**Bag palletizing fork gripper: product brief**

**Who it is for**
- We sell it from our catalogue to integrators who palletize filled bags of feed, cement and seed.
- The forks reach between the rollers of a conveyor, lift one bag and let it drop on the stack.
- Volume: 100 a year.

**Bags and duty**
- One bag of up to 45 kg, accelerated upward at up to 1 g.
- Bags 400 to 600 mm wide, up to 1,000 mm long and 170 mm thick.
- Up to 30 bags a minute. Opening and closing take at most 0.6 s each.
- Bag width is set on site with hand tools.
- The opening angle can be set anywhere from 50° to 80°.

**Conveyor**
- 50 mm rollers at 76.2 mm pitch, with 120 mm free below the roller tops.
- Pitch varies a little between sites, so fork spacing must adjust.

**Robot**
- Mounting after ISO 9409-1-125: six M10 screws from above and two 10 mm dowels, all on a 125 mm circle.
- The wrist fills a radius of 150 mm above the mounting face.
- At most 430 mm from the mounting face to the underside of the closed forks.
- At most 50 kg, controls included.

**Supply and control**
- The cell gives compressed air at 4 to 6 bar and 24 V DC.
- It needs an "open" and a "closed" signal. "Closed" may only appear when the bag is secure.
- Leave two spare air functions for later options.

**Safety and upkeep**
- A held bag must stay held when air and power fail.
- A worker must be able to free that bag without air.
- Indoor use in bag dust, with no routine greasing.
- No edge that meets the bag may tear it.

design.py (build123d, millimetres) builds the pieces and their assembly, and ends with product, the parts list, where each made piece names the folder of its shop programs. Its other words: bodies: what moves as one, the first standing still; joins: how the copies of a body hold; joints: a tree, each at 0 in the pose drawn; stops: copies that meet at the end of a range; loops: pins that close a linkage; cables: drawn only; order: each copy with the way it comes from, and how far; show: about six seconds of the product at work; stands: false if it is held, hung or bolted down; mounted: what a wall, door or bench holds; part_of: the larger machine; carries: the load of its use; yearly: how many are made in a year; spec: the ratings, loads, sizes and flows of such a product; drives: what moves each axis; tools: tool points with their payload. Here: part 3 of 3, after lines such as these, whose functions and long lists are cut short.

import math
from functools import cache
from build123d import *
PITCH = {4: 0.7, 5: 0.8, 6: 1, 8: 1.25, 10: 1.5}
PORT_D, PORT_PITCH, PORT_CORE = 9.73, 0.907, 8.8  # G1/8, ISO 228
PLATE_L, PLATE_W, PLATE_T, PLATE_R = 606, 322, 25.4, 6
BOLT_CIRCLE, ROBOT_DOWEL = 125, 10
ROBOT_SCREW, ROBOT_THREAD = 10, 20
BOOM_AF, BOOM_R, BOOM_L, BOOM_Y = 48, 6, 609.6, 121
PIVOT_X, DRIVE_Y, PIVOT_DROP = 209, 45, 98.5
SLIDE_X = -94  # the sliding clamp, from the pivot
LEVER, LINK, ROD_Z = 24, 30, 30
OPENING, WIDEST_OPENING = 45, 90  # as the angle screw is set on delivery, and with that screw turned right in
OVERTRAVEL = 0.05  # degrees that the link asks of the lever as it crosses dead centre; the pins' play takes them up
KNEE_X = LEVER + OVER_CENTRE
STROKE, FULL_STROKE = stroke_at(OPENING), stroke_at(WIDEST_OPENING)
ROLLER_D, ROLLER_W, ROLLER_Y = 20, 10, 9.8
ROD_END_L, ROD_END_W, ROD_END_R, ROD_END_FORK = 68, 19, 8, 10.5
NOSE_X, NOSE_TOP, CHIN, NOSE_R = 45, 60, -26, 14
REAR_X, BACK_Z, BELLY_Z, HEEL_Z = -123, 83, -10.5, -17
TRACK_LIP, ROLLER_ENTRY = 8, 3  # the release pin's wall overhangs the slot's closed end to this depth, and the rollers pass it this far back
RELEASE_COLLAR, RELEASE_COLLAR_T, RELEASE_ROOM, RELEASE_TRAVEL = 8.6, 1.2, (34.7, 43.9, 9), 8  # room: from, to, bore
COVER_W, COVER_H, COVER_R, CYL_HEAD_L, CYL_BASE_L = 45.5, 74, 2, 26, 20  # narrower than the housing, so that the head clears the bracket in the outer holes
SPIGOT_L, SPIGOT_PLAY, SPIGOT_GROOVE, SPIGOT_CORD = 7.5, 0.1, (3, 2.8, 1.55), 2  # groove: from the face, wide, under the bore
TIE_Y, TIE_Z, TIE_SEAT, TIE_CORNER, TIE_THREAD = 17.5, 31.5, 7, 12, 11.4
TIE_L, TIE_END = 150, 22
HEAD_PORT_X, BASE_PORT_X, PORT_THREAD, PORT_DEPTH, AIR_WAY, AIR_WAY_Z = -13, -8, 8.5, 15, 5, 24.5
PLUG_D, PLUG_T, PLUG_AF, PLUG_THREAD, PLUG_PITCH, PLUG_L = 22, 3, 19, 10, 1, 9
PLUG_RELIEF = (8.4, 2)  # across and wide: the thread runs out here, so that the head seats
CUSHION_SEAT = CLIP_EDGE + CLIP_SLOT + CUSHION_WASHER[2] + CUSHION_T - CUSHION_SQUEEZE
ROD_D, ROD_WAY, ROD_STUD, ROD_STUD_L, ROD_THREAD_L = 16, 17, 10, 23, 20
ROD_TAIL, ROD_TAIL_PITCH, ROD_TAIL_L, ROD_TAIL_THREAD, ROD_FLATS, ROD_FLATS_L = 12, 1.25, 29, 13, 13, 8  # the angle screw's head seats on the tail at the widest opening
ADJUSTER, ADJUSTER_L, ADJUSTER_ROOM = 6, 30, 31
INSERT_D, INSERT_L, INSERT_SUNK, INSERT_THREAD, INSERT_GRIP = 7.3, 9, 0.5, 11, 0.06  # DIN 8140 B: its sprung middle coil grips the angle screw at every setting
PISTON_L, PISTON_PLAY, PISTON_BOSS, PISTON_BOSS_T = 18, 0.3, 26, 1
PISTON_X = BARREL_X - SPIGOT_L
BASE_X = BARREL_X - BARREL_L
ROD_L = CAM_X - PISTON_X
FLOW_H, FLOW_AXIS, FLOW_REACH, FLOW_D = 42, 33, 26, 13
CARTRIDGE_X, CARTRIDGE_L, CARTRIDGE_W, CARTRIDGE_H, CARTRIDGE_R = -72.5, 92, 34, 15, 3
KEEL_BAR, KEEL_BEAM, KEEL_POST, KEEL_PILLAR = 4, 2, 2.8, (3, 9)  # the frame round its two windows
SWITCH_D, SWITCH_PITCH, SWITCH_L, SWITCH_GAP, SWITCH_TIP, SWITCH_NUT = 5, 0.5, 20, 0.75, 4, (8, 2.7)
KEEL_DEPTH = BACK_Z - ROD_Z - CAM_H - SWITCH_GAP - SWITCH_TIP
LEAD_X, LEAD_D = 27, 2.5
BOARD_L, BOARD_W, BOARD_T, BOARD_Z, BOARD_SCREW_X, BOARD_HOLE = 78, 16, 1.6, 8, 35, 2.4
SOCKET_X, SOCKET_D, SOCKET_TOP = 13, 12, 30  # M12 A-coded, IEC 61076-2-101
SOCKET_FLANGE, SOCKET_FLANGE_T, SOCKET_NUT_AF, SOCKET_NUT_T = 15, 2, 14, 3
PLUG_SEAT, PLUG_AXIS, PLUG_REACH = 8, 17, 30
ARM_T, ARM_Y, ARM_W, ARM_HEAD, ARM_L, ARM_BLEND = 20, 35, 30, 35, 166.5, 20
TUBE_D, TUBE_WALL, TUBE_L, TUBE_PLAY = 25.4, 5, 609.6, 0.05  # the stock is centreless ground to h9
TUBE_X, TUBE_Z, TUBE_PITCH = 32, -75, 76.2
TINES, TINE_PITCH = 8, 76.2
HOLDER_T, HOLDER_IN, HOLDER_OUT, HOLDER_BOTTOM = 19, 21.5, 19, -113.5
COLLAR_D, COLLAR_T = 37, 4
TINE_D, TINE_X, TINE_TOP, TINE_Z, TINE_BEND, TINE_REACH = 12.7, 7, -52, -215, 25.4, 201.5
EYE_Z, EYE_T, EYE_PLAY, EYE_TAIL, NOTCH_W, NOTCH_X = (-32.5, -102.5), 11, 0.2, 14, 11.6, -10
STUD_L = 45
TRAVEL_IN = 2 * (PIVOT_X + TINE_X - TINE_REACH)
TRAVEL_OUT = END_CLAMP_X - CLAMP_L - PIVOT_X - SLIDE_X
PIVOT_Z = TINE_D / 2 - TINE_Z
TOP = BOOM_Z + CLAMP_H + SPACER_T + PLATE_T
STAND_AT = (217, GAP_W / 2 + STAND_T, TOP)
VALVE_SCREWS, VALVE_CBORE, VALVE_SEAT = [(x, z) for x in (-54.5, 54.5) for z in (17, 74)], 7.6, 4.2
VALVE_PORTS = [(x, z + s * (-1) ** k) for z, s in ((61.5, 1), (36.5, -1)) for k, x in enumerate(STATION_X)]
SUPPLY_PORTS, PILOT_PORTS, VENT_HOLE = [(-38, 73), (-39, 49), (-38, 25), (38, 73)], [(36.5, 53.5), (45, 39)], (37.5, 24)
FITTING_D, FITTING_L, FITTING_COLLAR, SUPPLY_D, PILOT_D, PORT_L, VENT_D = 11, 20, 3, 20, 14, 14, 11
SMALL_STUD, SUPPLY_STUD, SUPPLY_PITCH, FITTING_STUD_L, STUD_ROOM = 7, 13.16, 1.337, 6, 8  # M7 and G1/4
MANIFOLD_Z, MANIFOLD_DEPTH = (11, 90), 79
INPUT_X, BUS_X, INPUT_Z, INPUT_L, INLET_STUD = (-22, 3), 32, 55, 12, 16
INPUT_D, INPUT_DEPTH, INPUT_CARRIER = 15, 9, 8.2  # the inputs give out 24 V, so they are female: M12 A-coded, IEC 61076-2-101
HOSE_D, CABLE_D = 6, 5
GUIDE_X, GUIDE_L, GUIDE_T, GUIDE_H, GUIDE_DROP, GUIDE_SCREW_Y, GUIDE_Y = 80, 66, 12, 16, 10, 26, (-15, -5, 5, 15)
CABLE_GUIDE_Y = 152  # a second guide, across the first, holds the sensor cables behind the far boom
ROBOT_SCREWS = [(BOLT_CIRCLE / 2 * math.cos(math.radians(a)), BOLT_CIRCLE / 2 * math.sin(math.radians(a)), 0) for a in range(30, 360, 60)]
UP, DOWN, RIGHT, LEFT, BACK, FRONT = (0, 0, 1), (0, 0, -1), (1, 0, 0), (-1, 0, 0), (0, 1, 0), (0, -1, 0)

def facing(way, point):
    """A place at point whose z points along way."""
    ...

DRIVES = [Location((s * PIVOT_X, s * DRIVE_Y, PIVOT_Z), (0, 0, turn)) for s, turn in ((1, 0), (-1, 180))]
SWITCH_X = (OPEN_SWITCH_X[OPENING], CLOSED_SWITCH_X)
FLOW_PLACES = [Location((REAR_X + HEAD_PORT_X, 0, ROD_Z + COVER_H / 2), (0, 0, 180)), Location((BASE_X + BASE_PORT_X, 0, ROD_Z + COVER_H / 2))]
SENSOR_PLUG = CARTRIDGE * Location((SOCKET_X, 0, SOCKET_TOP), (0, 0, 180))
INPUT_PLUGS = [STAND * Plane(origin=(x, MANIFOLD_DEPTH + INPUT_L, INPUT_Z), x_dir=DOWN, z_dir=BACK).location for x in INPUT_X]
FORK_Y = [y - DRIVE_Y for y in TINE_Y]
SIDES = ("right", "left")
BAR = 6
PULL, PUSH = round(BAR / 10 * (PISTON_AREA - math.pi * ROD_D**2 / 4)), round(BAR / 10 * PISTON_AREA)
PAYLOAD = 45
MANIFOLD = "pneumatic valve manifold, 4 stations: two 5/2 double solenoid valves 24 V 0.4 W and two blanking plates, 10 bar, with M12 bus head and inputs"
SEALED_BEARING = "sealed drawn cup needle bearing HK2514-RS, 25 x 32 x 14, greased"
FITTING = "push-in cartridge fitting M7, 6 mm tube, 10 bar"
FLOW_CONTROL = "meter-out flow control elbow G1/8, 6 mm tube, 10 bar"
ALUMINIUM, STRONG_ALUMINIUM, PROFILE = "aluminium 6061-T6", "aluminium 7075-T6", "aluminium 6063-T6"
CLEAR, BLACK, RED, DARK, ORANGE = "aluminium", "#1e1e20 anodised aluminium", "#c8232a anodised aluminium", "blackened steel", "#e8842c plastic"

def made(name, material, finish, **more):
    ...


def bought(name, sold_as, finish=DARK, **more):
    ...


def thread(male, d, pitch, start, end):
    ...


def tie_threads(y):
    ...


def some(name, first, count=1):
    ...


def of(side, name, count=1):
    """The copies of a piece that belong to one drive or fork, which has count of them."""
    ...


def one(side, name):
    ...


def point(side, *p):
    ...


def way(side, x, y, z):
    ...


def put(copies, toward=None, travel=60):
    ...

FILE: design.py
def bodies(s):
    name = SIDES[s]
    carriage = {"Drive bracket": 1, "Bracket screw": 4, "Bracket dowel": 2, "Screw sleeve": 2, "Drive screw": 2, "Drive dowel": 2, "Housing mount half": 1,
                "Housing cover half": 1, "Housing screw": 4, "Housing dowel": 2, "Shaft bearing cup": 2, "Thrust ring": 2, "Wear plate": 1, "Stop pad": 1, "Cylinder head": 1,
                "Rod bush": 1, "Rod seal": 1, "Barrel seal": 2, "Cylinder barrel": 1, "Cylinder base": 1, "Cushion": 1, "Cushion washer": 1, "Cushion circlip": 1,
                "Plug seal": 1, "Base plug": 1, "Tie rod, thread lock": 4, "Flow control": 2, "Flow control collar": 2, "Cartridge body": 1, "Cartridge seal": 1,
                "Position sensor": 2, "Sensor nut, thread lock": 4, "Sensor board": 1, "Board screw": 2, "Sensor socket": 1, "Potting": 1, "Cartridge lid": 1,
                "Socket nut": 1, "Lid washer": 4, "Cartridge screw, nylon patch": 4, "Cable plug": 1}
    piston = {"Piston": 1, "Piston seal": 1, "Guide band": 1, "Piston rod": 1, "Piston bore seal": 1, "Piston nut, thread lock": 1, "Trip cam": 1, "Rod end": 1, "Knee pin": 1,
              "Roller bearing needles": 2, "Lock insert": 1}
    jaw = {"Lever shaft": 1, "Lever pin": 1, "Shaft bearing needles": 2, "Jaw arm": 2, "Arm set screw, thread lock": 4, "Arm dowel": 4, "Tube clamp": 4,
           "Tube clamp screw": 4, "Tine tube": 2, "Side plate": 1, "Side plate screw, thread lock": 4}
    tine = {"Tine holder": 1, "Holder screw": 1, "Tine": 1, "Tine eye": 2, "Eye stud": 2, "Eye nut": 2}
    listed = lambda counts, k=s: [copy for piece, count in counts.items() for copy in of(k, piece, count)]
    return {f"{name} drive": listed(carriage) + [f"Boom clamp base-{5 + s}", f"Boom clamp cap-{5 + s}"] + of(4 + s, "Boom clamp screw", 4),
            f"{name} piston": listed(piston), f"{name} link": of(s, "Toggle link"), f"{name} jaw": listed(jaw), f"{name} release pin": of(s, "Release pin"),
            f"{name} angle screw": of(s, "Angle screw"),
            **{f"{name} roller {k + 1}": [of(s, "Guide roller", 2)[k], of(s, "Roller bearing cup", 2)[k]] for k in range(2)},
            **{f"{name} tine {k + 1}": listed(tine, s * TINES + k) for k in range(TINES)}}


def joins(s):
    tubes, arms = of(s, "Tine tube", 2), of(s, "Jaw arm", 2)
    halves = [one(s, "Housing mount half"), one(s, "Housing cover half")]
    return [*[[d, f"Boom clamp base-{5 + s}", "press"] for d in of(s, "Bracket dowel", 2)],
            *[[d, one(s, "Drive bracket"), "press"] for d in of(s, "Drive dowel", 2)], *[[d, halves[0], "press"] for d in of(s, "Housing dowel", 2)],
            *[[cup, seat, "press"] for cup, seat in zip(of(s, "Shaft bearing cup", 2) + of(s, "Roller bearing cup", 2), halves + of(s, "Guide roller", 2))],
            [one(s, "Lever pin"), one(s, "Lever shaft"), "press"], [one(s, "Knee pin"), one(s, "Rod end"), "press"],
            [one(s, "Rod bush"), one(s, "Cylinder head"), "press"], *[[arm, one(s, "Lever shaft"), "press"] for arm in arms],
            [one(s, "Potting"), one(s, "Cartridge body"), "glue"], [one(s, "Sensor socket"), one(s, "Sensor board"), "solder"],
            *[[d, arms[k // 2], "press"] for k, d in enumerate(of(s, "Arm dowel", 4))],
            *[[clamp, tubes[k % 2], "clamp"] for k, clamp in enumerate(of(s, "Tube clamp", 4))]]


def tine_travel(k):
    """How far a holder slides each way before its collar meets a neighbour or a tube clamp, or reaches the tube's end."""
    half = HOLDER_T / 2 + COLLAR_T
    others = [(y, half) for y in FORK_Y if y != FORK_Y[k]] + [(s * ARM_Y, ARM_T / 2) for s in (-1, 1)] + [(s * TUBE_L / 2 - DRIVE_Y, 0) for s in (-1, 1)]
    return [s * min(s * (y - FORK_Y[k]) - width - half for y, width in others if s * (y - FORK_Y[k]) > 0) for s in (-1, 1)]


def joints(s):
    name, out, about = SIDES[s], way(s, *RIGHT), way(s, *FRONT)
    knee = point(s, KNEE_X, 0, ROD_Z)
    # Width: the slide ends at the end clamp, 572 mm between the side plates; with both drives in their brackets' outer holes it ends at 612, a step that no joint names
    # Piston and jaw: their ranges are those of the angle screw as delivered; with "opening" at its end they reach FULL_STROKE and WIDEST_OPENING
    return [{"name": f"{name} width", "type": "slide", "on": "frame", "moves": f"{name} drive", "at": point(s, SLIDE_X, BOOM_Y - DRIVE_Y, PIVOT_DROP), "axis": out,
             "range": [-TRAVEL_IN, TRAVEL_OUT], "holds_by": [f"Boom clamp cap-{5 + s}", one(s, "Boom")]},
            {"name": f"{name} piston", "type": "slide", "on": f"{name} drive", "moves": f"{name} piston", "at": point(s, PISTON_X, 0, ROD_Z), "axis": way(s, *LEFT),
             "range": [0, STROKE]},
            {"name": f"{name} jaw", "type": "hinge", "on": f"{name} drive", "moves": f"{name} jaw", "at": point(s, 0, 0, 0), "axis": about, "range": [-OVERTRAVEL, OPENING + OVERTRAVEL]},
            {"name": f"{name} opening", "type": "screw", "on": f"{name} piston", "moves": f"{name} angle screw", "at": point(s, PISTON_X - ROD_TAIL_L, 0, ROD_Z), "axis": out,
             "pitch": PITCH[ADJUSTER], "range": [0, 360 * (FULL_STROKE - STROKE) / PITCH[ADJUSTER]], "holds_by": [one(s, "Lock insert"), one(s, "Angle screw")]},
            {"name": f"{name} knee", "type": "hinge", "on": f"{name} piston", "moves": f"{name} link", "at": knee, "axis": about},
            *[{"name": f"{name} roller {k + 1}", "type": "hinge", "on": f"{name} piston", "moves": f"{name} roller {k + 1}",
               "at": point(s, KNEE_X, y * (ROLLER_Y + ROLLER_W / 2), ROD_Z), "axis": about} for k, y in enumerate((1, -1))],
            {"name": f"{name} release", "type": "slide", "on": f"{name} drive", "moves": f"{name} release pin", "at": point(s, NOSE_X, 0, ROD_Z), "axis": way(s, *LEFT),
             "range": [0, RELEASE_TRAVEL], "after": {f"{name} piston": RELEASE_TRAVEL}},
            *[{"name": f"{name} tine {k + 1}", "type": "slide", "on": f"{name} jaw", "moves": f"{name} tine {k + 1}", "at": point(s, TUBE_X, FORK_Y[k], TUBE_Z),
               "axis": way(s, *BACK), "range": tine_travel(k), "holds_by": [of(s, "Tine holder", TINES)[k], of(s, "Tine tube", 2)[0]],
               **({"comes_out": True} if k in (0, TINES - 1) else {})} for k in range(TINES)]]


def drive_steps(s):
    """One drive with its fork, built on the bench. It is greased for life as it goes together: 15 g of NLGI 2 lithium grease with MoS2 on pins, link,
    needles and tracks, and pneumatic grease on bore, rod and seals."""
    n = SIDES[s]
    out, back, far, near = (way(s, *w) for w in (RIGHT, LEFT, BACK, FRONT))
    cups, needles, holders = of(s, "Shaft bearing cup", 2), of(s, "Shaft bearing needles", 2), of(s, "Tine holder", TINES)
    tubes, clamps, rings, arms = of(s, "Tine tube", 2), of(s, "Tube clamp", 4), of(s, "Thrust ring", 2), of(s, "Jaw arm", 2)
    seals, set_screws = of(s, "Barrel seal", 2), of(s, "Arm set screw, thread lock", 4)
    switches, switch_nuts = of(s, "Position sensor", 2), of(s, "Sensor nut, thread lock", 4)
    rollers = [{"put": [f"@{n} roller {k + 1}"], "path": [way(s, -ROLLER_ENTRY, 0, 0), way(s, 0, y, 0)]} for k, y in enumerate((-45, 45))]
    return [
        *[{"group": f"{n} roller {k + 1}", "steps": [put(of(s, "Guide roller", 2)[k]),
                                                     put([of(s, "Roller bearing cup", 2)[k], of(s, "Roller bearing needles", 2)[k]], (far, near)[k], 15)]} for k in range(2)],
        {"group": f"{n} cover", "steps": [put(one(s, "Housing cover half")), put([cups[1], needles[1]], far, 30), rollers[1]]},
        {"group": f"{n} rod", "steps": [put(one(s, "Piston rod")), put(one(s, "Lock insert"), back, 15), put(one(s, "Trip cam"), out, 45)]},
        {"group": f"{n} toggle", "steps": [put(one(s, "Lever shaft")), put(one(s, "Toggle link"), out, 30), put(one(s, "Lever pin"), far, 60),
                                           put(one(s, "Rod end"), UP, 30), put(one(s, "Knee pin"), far, 70), put(f"@{n} rod", back, 30)]},
        {"group": f"{n} head", "steps": [put(one(s, "Cylinder head")), put(one(s, "Rod seal"), out, 30), put(one(s, "Rod bush"), out, 30), put(seals[0], back, 15)]},
        {"group": f"{n} piston", "steps": [put(one(s, "Piston")), put(one(s, "Piston seal"), out, 15), put(one(s, "Guide band"), back, 15)]},
        {"group": f"{n} base", "steps": [put(one(s, "Cylinder base")), put(one(s, "Cushion"), out, 15), put(one(s, "Cushion washer"), out, 15),
                                         put(one(s, "Cushion circlip"), out, 15), put(seals[1], out, 15), put(one(s, "Plug seal"), back, 10), put(one(s, "Base plug"), back, 20)]},
        {"group": f"{n} board", "steps": [put(one(s, "Sensor board")), put(one(s, "Sensor socket"), UP, 10)]},
        *[{"group": f"{n} switch {k + 1}", "steps": [put(switches[k]), put(switch_nuts[k], DOWN, 15)]} for k in range(2)],
        {"group": f"{n} cartridge", "steps": [put(one(s, "Cartridge body")),
                                              *[{"put": [f"@{n} switch {k + 1}"], "path": [[0, 0, SWITCH_TIP + KEEL_BAR + 1], way(s, 0, -30, 0)]} for k in range(2)],
                                              put(switch_nuts[2:], DOWN, 10), put(f"@{n} board", UP, 20), put(of(s, "Board screw", 2), UP, 20),
                                              {"put": [one(s, "Potting")], "in_place": "poured"}, put(one(s, "Cartridge seal"), DOWN, 45)]},
        {"group": f"{n} fork", "steps": [put(holders[4]), put(tubes, near, 400), put(clamps[:2], near, 350), put(clamps[2:], far, 300),
                                         *[put(h, near, 350) for h in holders[3::-1]], *[put(h, far, 300) for h in holders[5:]],
                                         put(of(s, "Holder screw", TINES), out, 40), put(of(s, "Tine eye", 2 * TINES), back, 20),
                                         put(of(s, "Tine", TINES), DOWN, 150), put(of(s, "Eye stud", 2 * TINES), out, 50),
                                         put(of(s, "Eye nut", 2 * TINES), out, 20)]},
        {"group": f"{n} drive", "steps": [
            put(one(s, "Housing mount half")), put([cups[0], needles[0]], near, 30), put(of(s, "Housing dowel", 2), near, 20),
            put([one(s, "Wear plate"), one(s, "Stop pad")], near, 30), rollers[0], put(f"@{n} toggle", near, 70), put(one(s, "Release pin"), near, 30),
            put(f"@{n} cover", near, 60),
            put(of(s, "Housing screw", 4), near, 70), put(f"@{n} head", back, 70), put(one(s, "Piston bore seal"), back, 25), put(f"@{n} piston", back, 30),
            put(one(s, "Cylinder barrel"), back, 50), put(one(s, "Piston nut, thread lock"), back, 90), put(one(s, "Angle screw"), back, 90),
            put(f"@{n} base", back, 20), put(of(s, "Tie rod, thread lock", 4), back, 160),
            *[put([valve, collar], UP, 30) for valve, collar in zip(of(s, "Flow control", 2), of(s, "Flow control collar", 2))],
            put(f"@{n} cartridge", UP, 50), put(one(s, "Cartridge lid"), UP, 25), put(one(s, "Socket nut"), UP, 15), put(of(s, "Lid washer", 4), UP, 10),
            put(of(s, "Cartridge screw, nylon patch", 4), UP, 40), put(one(s, "Cable plug"), UP, 15),
            put(rings[0], near, 30), put(rings[1], far, 30), put(arms[0], near, 30), put(arms[1], far, 30),
            put(set_screws[0::2], back, 20), put(set_screws[1::2], out, 40), put(of(s, "Arm dowel", 4), out, 15), put(f"@{n} fork", out, 280),
            put(of(s, "Tube clamp screw", 4), out, 50), put(one(s, "Side plate"), back, 300), put(of(s, "Side plate screw, thread lock", 4), back, 40)]},
        {"group": f"{n} bracket", "steps": [put(f"Boom clamp base-{5 + s}"), put(of(s, "Bracket dowel", 2), near, 15), put(one(s, "Drive bracket"), near, 20),
                                            put(of(s, "Bracket screw", 4), near, 35), put(of(s, "Drive dowel", 2), near, 20)]},
        {"put": [f"@{n} bracket"], "path": [way(s, 0, -30, 0), [0, 0, -250]]}, put(f"Boom clamp cap-{5 + s}", far, 50), put(of(4 + s, "Boom clamp screw", 4), far, 45),
        {"put": [f"@{n} drive"], "path": [way(s, 0, -22, 0), way(s, 400, 0, 0)]},
        put(of(s, "Screw sleeve", 2), far, 20), put(of(s, "Drive screw", 2), far, 60)]


def hanging_loop(guide, down, up, bottom):
    """Slack for the width setting, between the two cylinders: points as x, y, height above the pivots, and heading."""
    lane, r = GUIDE_Y[guide], (down - up) / 2
    return (down, lane, 95, DOWN), (down, lane, bottom + r, DOWN), (down - r, lane, bottom, LEFT), (up, lane, bottom + r, UP)


def slack(bow):
    """Points of a free length, as it hangs with the width as drawn."""
    return [["frame", [x, y, PIVOT_Z + z], heading] for x, y, z, heading in bow]


def hose(station, row, guide, side, port, *bow):
    """From a port of the manifold down through the gap of the H, through the guide, and in a bow to a flow control."""
    x, z = VALVE_PORTS[4 * row + station]
    x, y, z = STAND_AT[0] + x, STAND_AT[1] - FITTING_L - FITTING_COLLAR, TOP + z
    lane, level = GUIDE_Y[guide], TOP - PLATE_T - GUIDE_DROP
    inlet = DRIVES[side] * FLOW_PLACES[port] * facing(LEFT, (FLOW_REACH, 0, FLOW_AXIS))
    return {"d": HOSE_D, "finish": "light grey plastic",
            "through": [["frame", [x, y, z], FRONT], ["frame", [x, lane + 10, z - 32], DOWN], ["frame", [x - 42 - 8 * row, lane, level], LEFT],
                        ["frame", [GUIDE_X, lane, level], LEFT], *slack(bow), [f"{SIDES[side]} drive", list(inlet.position), list(Plane(inlet).z_dir)]]}

def sensor_cable(side, *bow):
    """From an input at the manifold's back through the second guide, over the far boom, and in a bow to a cartridge."""
    x, y, z = (INPUT_PLUGS[side] * Location((PLUG_REACH, 0, PLUG_AXIS - 2))).position
    level, lane = TOP - PLATE_T - GUIDE_DROP, GUIDE_Y[3 - side]
    plug = DRIVES[side] * SENSOR_PLUG * facing(LEFT, (PLUG_REACH, 0, PLUG_AXIS - 2))
    return {"d": CABLE_D, "finish": "black rubber",
            "through": [["frame", [x, y, z], DOWN], ["frame", [x - 40, y + 8 * side, level], LEFT], ["frame", [lane + 25, y + 8 * side, level], LEFT],
                        ["frame", [lane, CABLE_GUIDE_Y + GUIDE_T / 2, level], FRONT], ["frame", [lane, BOOM_Y - 30, level], FRONT], *slack(bow),
                        [f"{SIDES[side]} drive", list(plug.position), list(Plane(plug).z_dir)]]}


def air_flow(side, port, x):
    """From a flow control's mouth into the room at x on its side of the piston."""
    mouth = DRIVES[side] * FLOW_PLACES[port] * Location((FLOW_REACH - 2, 0, FLOW_AXIS))
    return {"of": "air", "bar": BAR, "in": list(mouth.position), "out": point(side, x, 0, ROD_Z + AIR_WAY_Z), "bore": 3}


def switch_lead(side, x):
    """From a switch through its window and the cartridge's floor to the board."""
    hole = math.copysign(LEAD_X, x)
    stations = (x, SWITCH_L - SWITCH_TIP - KEEL_DEPTH), (hole, -KEEL_BEAM), (hole, BOARD_Z)
    return {"d": LEAD_D, "finish": "black rubber", "through": [[f"{SIDES[side]} drive", point(side, CARTRIDGE_X + at, 0, BACK_Z + z), UP] for at, z in stations]}


product = {
    "name": "Bag palletizing fork gripper", "yearly": 100, "part_of": "palletizing robot", "stands": False, "mounted": ["Flange plate-1"],
    "pieces": {
        **made("Flange plate", ALUMINIUM, CLEAR, threads=[thread(False, ROBOT_SCREW, PITCH[ROBOT_SCREW], (x, y, 0), (x, y, -ROBOT_THREAD)) for x, y, _ in ROBOT_SCREWS]),
        **made("Clamp spacer", ALUMINIUM, CLEAR),
        **made("Boom clamp base", ALUMINIUM, BLACK), **made("Boom clamp cap", ALUMINIUM, BLACK),
        **made("Boom", PROFILE, CLEAR), **made("Boom cap", "PP", "#d62b2b plastic"),
        **made("Drive bracket", ALUMINIUM, CLEAR), **made("Screw sleeve", "free-cutting steel 11SMnPb30", DARK),
        **made("Housing mount half", STRONG_ALUMINIUM, CLEAR, threads=tie_threads(TIE_Y)), **made("Housing cover half", STRONG_ALUMINIUM, CLEAR, threads=tie_threads(-TIE_Y)),
        **made("Wear plate", "tool steel O1", "ground steel"), **made("Stop pad", "tool steel O1", "ground steel"),
        **made("Release pin", "alloy steel 42CrMo4", DARK), **made("Thrust ring", "acetal (POM)", "#e4e4e0 plastic"),
        **made("Lever shaft", "case-hardening steel 16MnCr5", "steel"), **made("Toggle link", "case-hardening steel 16MnCr5", "steel"),
        **made("Guide roller", "bearing steel 100Cr6", "ground steel"), **made("Trip cam", "mild steel S235", DARK),
        **made("Rod end", "alloy steel 42CrMo4", DARK, threads=[thread(False, ROD_STUD, PITCH[ROD_STUD], (-ROD_END_L, 0, 0), (ROD_THREAD_L - ROD_END_L, 0, 0))]),
        **made("Piston rod", "alloy steel 42CrMo4", "chrome",
               threads=[thread(True, ROD_STUD, PITCH[ROD_STUD], (0, 0, ROD_L + ROD_STUD_L), (0, 0, ROD_L + ROD_STUD_L - ROD_THREAD_L)),
                        thread(True, ROD_TAIL, ROD_TAIL_PITCH, (0, 0, -ROD_TAIL_L), (0, 0, ROD_TAIL_THREAD - ROD_TAIL_L)),
                        thread(False, INSERT_D, PITCH[ADJUSTER], (0, 0, -ROD_TAIL_L), (0, 0, INSERT_THREAD - ROD_TAIL_L))]),
        **made("Piston", ALUMINIUM, CLEAR),
        **made("Cylinder head", ALUMINIUM, CLEAR), **made("Cylinder barrel", PROFILE, CLEAR), **made("Rod bush", "phosphor bronze", "bronze"),
        **made("Cylinder base", ALUMINIUM, CLEAR, threads=[thread(False, PLUG_THREAD, PLUG_PITCH, (-CYL_BASE_L, 0, 0), (SPIGOT_L - CUSHION_SEAT, 0, 0))]),
        **made("Base plug", ALUMINIUM, CLEAR, threads=[thread(True, PLUG_THREAD, PLUG_PITCH, (0, 0, -PLUG_L), (0, 0, -PLUG_RELIEF[1]))]),
        **made("Cushion", "rubber NBR", "black rubber"), **made("Cushion washer", "alloy steel 42CrMo4", DARK),
        **made("Cartridge body", "PA12", "black plastic"), **made("Cartridge lid", "acrylic", "clear"),
        **made("Sensor board", "FR4", "green"), **made("Jaw arm", STRONG_ALUMINIUM, RED), **made("Tube clamp", ALUMINIUM, CLEAR),
        **made("Tine tube", "stainless steel 304", "stainless steel"), **made("Tine holder", ALUMINIUM, CLEAR),
        **made("Tine eye", "stainless steel 303", "stainless steel", threads=[thread(False, 6, PITCH[6], (EYE_TAIL, 0, 0), (TINE_D / 2, 0, 0))]),
        **made("Tine", "stainless steel 304", "stainless steel"),
        **made("Side plate", "aluminium 5052-H32", CLEAR), **made("Manifold bracket", ALUMINIUM, CLEAR), **made("Hose guide", "PA12", "black plastic"),
        # Screws with no lock named are held by their preload, in N m: M4 2, M5 6 (tie rods 3), M6 10 (eye nuts 5), M8 20 (boom clamps 12), M10 40.
        # The piston nut takes 15 N m and the cartridge's screws 0.4, the sensor nuts 0.15. The rod's stud goes into the rod end with thread lock.
        **bought("Boom clamp screw", "ISO4762 M8x30"), **bought("Plate screw", "ISO4762 M8x40"), **bought("Bracket screw", "ISO4762 M8x25"),
        **bought("Drive screw", "ISO4762 M10x45"), **bought("Housing screw", "ISO4762 M5x30"),
        **bought("Tie rod, thread lock", f"long socket head cap screw M5 x {TIE_L}, class 8.8, thread {TIE_END} long", "zinc steel", material="steel 8.8", grams=24,
                 threads=[thread(True, 5, PITCH[5], (0, 0, -TIE_L), (0, 0, TIE_END - TIE_L))]),
        **bought("Sensor nut, thread lock", f"ISO4035 M{SWITCH_D}x{SWITCH_PITCH}", "stainless steel"),
        **bought("Angle screw", f"ISO4762 M{ADJUSTER}x{ADJUSTER_L}"), **bought("Piston nut, thread lock", f"ISO4035 M{ROD_TAIL}x{ROD_TAIL_PITCH}", "zinc steel"),
        **bought("Lock insert", "screw-locking wire thread insert M6 x 9, prevailing torque, DIN 8140 B", "stainless steel", material="stainless spring steel", grams=0.7,
                 threads=[thread(male, d, PITCH[ADJUSTER], (0, 0, 0), (0, 0, INSERT_L)) for male, d in ((True, INSERT_D), (False, ADJUSTER))]),
        **bought("Cushion circlip", "bore circlip DIN 472 28 x 1.2, groove 29.4 x 1.3", "blackened spring steel", material="spring steel", grams=1.8, flexible=True),
        **bought("Potting", "clear two-part polyurethane potting resin", "clear", material="polyurethane resin", grams=10),
        **bought("Cartridge seal", "O-ring 57 x 2, NBR", "black rubber", material="rubber NBR", grams=0.7),
        **bought("Socket nut", "panel nut M12 x 1, 14 across flats", "nickel", material="brass", grams=1.4, threads=[thread(False, SOCKET_D, 1, (0, 0, 0), (0, 0, SOCKET_NUT_T))]),
        **bought("Lid washer", "ISO7089 M4", "zinc steel"), **bought("Cartridge screw, nylon patch", "ISO4762 M4x25"), **bought("Board screw", "TAPPING 2.2x6.5", "zinc steel"),
        **bought("Arm set screw, thread lock", "ISO4026 M6x6"), **bought("Tube clamp screw", "ISO4762 M6x40"), **bought("Holder screw", "ISO4762 M6x25"),
        **bought("Eye stud", f"ISO4026 M6x{STUD_L}"), **bought("Eye nut", "ISO7040 M6", "zinc steel"), **bought("Side plate screw, thread lock", "ISO10642 M6x16"),
        **bought("Foot screw", "ISO4762 M6x16"), **bought("Manifold screw", "ISO4762 M4x10"), **bought("Guide screw, thread lock", "ISO4762 M5x25"),
        **bought("Plate dowel", "ISO2338 6x30", "steel"), **bought("Bracket dowel", "ISO2338 6x20", "steel"), **bought("Housing dowel", "ISO2338 6x20", "steel"),
        **bought("Drive dowel", "ISO2338 10x24"), **bought("Arm dowel", "ISO2338 4x10", "steel"),
        **bought("Lever pin", "hardened dowel pin 10 m6 x 20, steel, ISO 8734", "ground steel", material="hardened steel, 60 HRC", grams=12),
        **bought("Knee pin", "hardened dowel pin 10 m6 x 40, steel, ISO 8734", "ground steel", material="hardened steel, 60 HRC", grams=24.66),
        **bought("Shaft bearing cup", SEALED_BEARING, "bright steel", material="case-hardened sheet steel", grams=13),
        **bought("Shaft bearing needles", SEALED_BEARING, "bright steel", material="bearing steel 100Cr6", grams=11),
        **bought("Roller bearing cup", "drawn cup needle bearing HK1010, 10 x 14 x 10", "bright steel", material="case-hardened sheet steel", grams=2.25),
        **bought("Roller bearing needles", "drawn cup needle bearing HK1010, 10 x 14 x 10", "bright steel", material="bearing steel 100Cr6 needles in a steel cage", grams=1.84),
        **bought("Piston seal", "X-ring AS568-225, 47.22 x 3.53, NBR", "black rubber", material="rubber NBR", grams=2),
        **bought("Barrel seal", "O-ring 50 x 2, NBR", "black rubber", material="rubber NBR", grams=0.7),
        **bought("Plug seal", "ORING 10x1.5", "black rubber", material="rubber NBR"), **bought("Piston bore seal", "ORING 9.5x1.5", "black rubber", material="rubber NBR"),
        **bought("Guide band", "split piston guide band 5.4 x 1.5, filled PTFE", "brown plastic", material="PTFE", grams=3, flexible=True),
        **bought("Rod seal", "hydraulic rod seal 16 x 24 x 5, polyurethane u-cup, 400 bar", "blue", material="polyurethane 93 shore a", grams=1.21),
        **bought("Flow control", FLOW_CONTROL, "nickel", material="brass", grams=28, threads=[thread(True, PORT_D, PORT_PITCH, (0, 0, 0), (0, 0, -6))]),
        **bought("Flow control collar", FLOW_CONTROL, ORANGE, material="acetal (POM)", grams=0.3),
        **bought("Position sensor", "inductive proximity switch M5 x 0.5 x 20, flush, PNP normally open, 10 to 30 V, 1.5 mm, IP67", "stainless steel", material="stainless steel", grams=3,
                 threads=[thread(True, SWITCH_D, SWITCH_PITCH, (0, 0, 0), (0, 0, SWITCH_L))]),
        **bought("Sensor socket", "board receptacle M12 A with panel flange, 4 pins, 4 A", "nickel", material="brass", grams=9,
                 threads=[thread(True, SOCKET_D, 1, (0, 0, SOCKET_TOP - BOARD_Z - BOARD_T), (0, 0, CARTRIDGE_H + 1 - BOARD_Z - BOARD_T))]),
        **bought("Cable plug", "moulded cable plug M12 A, 4 pins, angled, with coupling nut, 4 A", "black plastic", material="TPU", grams=14,
                 threads=[thread(False, SOCKET_D, 1, (0, 0, -PLUG_SEAT), (0, 0, 0))]),
        **bought("Input plug", "moulded cable plug M12 A, male, 4 pins, angled, with coupling nut, 4 A", "black plastic", material="TPU", grams=14,
                 threads=[thread(True, SOCKET_D, 1, (0, 0, -PLUG_SEAT), (0, 0, 0))]),
        **bought("Valve manifold", MANIFOLD, "#cfd0d2 plastic", material="aluminium", grams=1500,
                 threads=[thread(False, 4, PITCH[4], (x, 0, z), (x, 9, z)) for x, z in VALVE_SCREWS]
                 + [thread(False, SMALL_STUD, 1, (x, 0, z), (x, STUD_ROOM, z)) for x, z in VALVE_PORTS + PILOT_PORTS]
                 + [thread(False, SUPPLY_STUD, SUPPLY_PITCH, (x, 0, z), (x, STUD_ROOM, z)) for x, z in SUPPLY_PORTS]
                 + [thread(False, INLET_STUD, 1.5, (BUS_X, MANIFOLD_DEPTH, INPUT_Z), (BUS_X, MANIFOLD_DEPTH - STUD_ROOM, INPUT_Z))]
                 + [thread(False, SOCKET_D, 1, (x, MANIFOLD_DEPTH + INPUT_L, INPUT_Z), (x, MANIFOLD_DEPTH + INPUT_L - INPUT_DEPTH, INPUT_Z)) for x in INPUT_X]),
        **bought("Valve port", FITTING, "#d8d8d8 plastic", material="PBT", grams=6, threads=[thread(True, SMALL_STUD, 1, (0, 0, 0), (0, 0, -FITTING_STUD_L))]),
        **bought("Valve port collar", FITTING, ORANGE, material="acetal (POM)", grams=0.3),
        **bought("Supply port", "push-in cartridge fitting G1/4, 8 mm tube, 10 bar", "black plastic", material="PBT", grams=9,
                 threads=[thread(True, SUPPLY_STUD, SUPPLY_PITCH, (0, 0, 0), (0, 0, -FITTING_STUD_L))]),
        **bought("Pilot port", "push-in cartridge fitting M7, 4 mm tube, 10 bar", "black plastic", material="PBT", grams=4,
                 threads=[thread(True, SMALL_STUD, 1, (0, 0, 0), (0, 0, -FITTING_STUD_L))]),
        **bought("Power inlet", "panel inlet socket M12 A, 5 pins, 24 V supply and bus, 4 A", "nickel", material="brass", grams=14,
                 threads=[thread(True, INLET_STUD, 1.5, (0, 0, 0), (0, 0, -FITTING_STUD_L))]),
        **bought("Manifold clip", "corner clip of the valve manifold's sub-base", "black plastic", material="PBT", grams=1)},
    "bodies": {"frame": ["Flange plate-1"], **bodies(0), **bodies(1)},
    "joins": [*[[dowel, f"Boom clamp base-{k + 1}", "press"] for k in range(4) for dowel in of(k, "Plate dowel", 2)],
              *[[f"Boom clamp cap-{k + 1}", f"Boom-{k // 2 + 1}", "clamp"] for k in range(4)],
              *[[f"Boom cap-{k + 1}", f"Boom-{k // 2 + 1}", "snap"] for k in range(4)], *[[clip, "Valve manifold-1", "press"] for clip in some("Manifold clip", 1, 2)],
              *[[f"{port} collar-{k + 1}", f"{port}-{k + 1}", "snap"] for port, count in (("Valve port", 8), ("Flow control", 4)) for k in range(count)],
              *joins(0), *joins(1)],
    "joints": joints(0) + joints(1),
    "loops": [{"between": [f"{n} link", f"{n} jaw"], "at": point(s, LEVER, 0, 0), "axis": way(s, *FRONT)} for s, n in enumerate(SIDES)],
    # The inner end of the width is where the tines meet those of the other fork as drawn; set alike, each drive goes half as far
    "stops": [stop for s, n in enumerate(SIDES) for stop in (
        {"joint": f"{n} width", "at": TRAVEL_OUT, "between": [f"Boom clamp base-{5 + s}", f"Boom clamp base-{1 + 3 * s}"]},
        {"joint": f"{n} width", "at": -TRAVEL_IN, "between": ["Tine-1", f"Tine-{2 * TINES}"]},
        {"joint": f"{n} piston", "at": 0, "between": [one(s, "Piston"), one(s, "Cylinder head")]},
        {"joint": f"{n} piston", "at": STROKE, "between": [one(s, "Angle screw"), one(s, "Cushion washer")]},
        *[{"joint": f"{n} release", "at": at, "between": [one(s, "Release pin"), one(s, "Housing mount half")]} for at in (0, RELEASE_TRAVEL)],
        {"joint": f"{n} jaw", "at": 0, "between": [one(s, "Lever shaft"), one(s, "Stop pad")]})],
    # A cylinder has no rated and peak force: these are its pull (opening) and its push (closing) at 6 bar, before seal friction
    # It has no brake: the toggle locks the closed jaw. Its speed is the average that the flow controls are set for, 80 degrees in 0.59 s.
    "drives": [{"joint": f"{n} piston", "by": [one(s, "Cylinder barrel"), one(s, "Piston")], "rated": PULL, "peak": PUSH, "speed": 85, "brake": False}
               for s, n in enumerate(SIDES)],
    "tools": [{"on": of(s, "Tine", TINES)[4], "at": point(s, -100, FORK_Y[4], TINE_Z + TINE_D / 2), "payload_kg": PAYLOAD / 2} for s in range(2)],
    "carries": [{"on": some("Tine", 1, 2 * TINES), "newtons": round(9.81 * PAYLOAD)}],
    # Air: 4 to 6 bar from the robot's wrist to the manifold's supply port. Stations 1 and 2 are the 5/2 valves of the right and the left jaw; each feeds
    #   the base (closing) and the head (opening) of its cylinder through a 6 mm hose and a meter-out flow control. Stations 3 and 4 are blanked, for options.
    #   The cell feeds that line through its safety dump and soft-start valve: a stop vents it, a closed jaw stays locked by its toggle, and an open one
    #   can swing shut almost as fast as air closes it: the manual warns people to stay out of its swing until it hangs still.
    # 24 V valve rail, 0.1 A, from the robot's cable at the power inlet: four coils. The cell fuses it and its stop circuit cuts it; the valves keep their state.
    # 24 V sensor rail, 0.1 A, from the same inlet: each input socket feeds one cartridge through a 4 x 0.34 mm2 cable (1 supply, 2 closed, 3 0 V, 4 open),
    #   and the cartridge's board feeds its two inductive switches through their own three-core leads.
    "cables": [hose(0, 1, 3, 0, 1, *hanging_loop(3, 42, 2, 45), (8, 36, 96, (-0.5, 1, 0.4))),
               hose(0, 0, 2, 0, 0, (5, 5, 132, LEFT), (-18, 25, 124, BACK), (8, 45, 117, (1, 0, -0.3))),
               hose(1, 1, 1, 1, 1, *hanging_loop(1, 25, -28, 40), (-16, -36, 96, (0.8, -1, 0.3))),
               hose(1, 0, 0, 1, 0, *hanging_loop(0, 40, 0, 15), (0, -17, 92, UP), (-10, -38, 113, (-1, -0.8, 0))),
               sensor_cable(0, (-8, 71, 126, LEFT), (-40, 77, 126, LEFT), (-57, 61, 126, FRONT), (-40, 45, 128, RIGHT)),
               sensor_cable(1, (-17, 72, 137, LEFT), (-78, 48, 137, FRONT), (-20, -22, 137, FRONT), (-45, -45, 130, LEFT)),
               *[switch_lead(s, x) for s in range(2) for x in SWITCH_X]],
    "order": [put("Flange plate-1"),
              *[{"group": f"end clamp {k + 1}", "steps": [put(f"Boom clamp base-{k + 1}"), put(of(k, "Plate dowel", 2), UP, 15), put(f"Clamp spacer-{k + 1}", UP, 30)]}
                for k in range(4)],
              *[step for k in range(4) for step in (put(f"@end clamp {k + 1}", DOWN, 20), put(of(k, "Plate screw", 4), UP, 55))],
              put(some("Hose guide", 1, 2), DOWN, 10), put(some("Guide screw, thread lock", 1, 4), DOWN, 35),
              put(some("Boom", 1, 2), DOWN, 40), put(some("Boom clamp cap", 1, 4), DOWN, 40), put(some("Boom clamp screw", 1, 16), DOWN, 50),
              put(["Boom cap-1", "Boom cap-3"], RIGHT, 25), put(["Boom cap-2", "Boom cap-4"], LEFT, 25), *drive_steps(0), *drive_steps(1),
              put("Manifold bracket-1", UP, 10), put(some("Foot screw", 1, 2), UP, 110),
              put("Valve manifold-1", BACK, 30), put(some("Manifold screw", 1, 4), FRONT, 35), put(some("Manifold clip", 1, 2), FRONT, 20),
              put(some("Supply port", 1, 4) + some("Pilot port", 1, 2), FRONT, 20),
              *[put([f"Valve port-{k + 1}", f"Valve port collar-{k + 1}"], FRONT, 35) for k in range(len(VALVE_PORTS))],
              put(some("Input plug", 1, 2) + ["Power inlet-1"], BACK, 15)],
    "show": [{"move": {f"{n} {joint}": to for n in SIDES}, "seconds": seconds}
             for joint, to, seconds in (("width", 70, 1), ("piston", STROKE, 1), ("piston", 0, 1), ("piston", 0, 0.6), ("piston", STROKE, 0.8), ("piston", 0, 0.8), ("width", 0, 0.8))],
    "spec": {"grams": 45300, "volts": 24, "mates": [["Flange plate-1", f"PCD {BOLT_CIRCLE}"]],
             "loads": [{"in": one(s, "Cylinder barrel"), "bar": BAR} for s in range(2)],
             "flows": [air_flow(s, port, x) for s in range(2) for port, x in enumerate((PISTON_X - PISTON_BOSS_T / 2, BASE_X + 2 * SPIGOT_L))]},
}
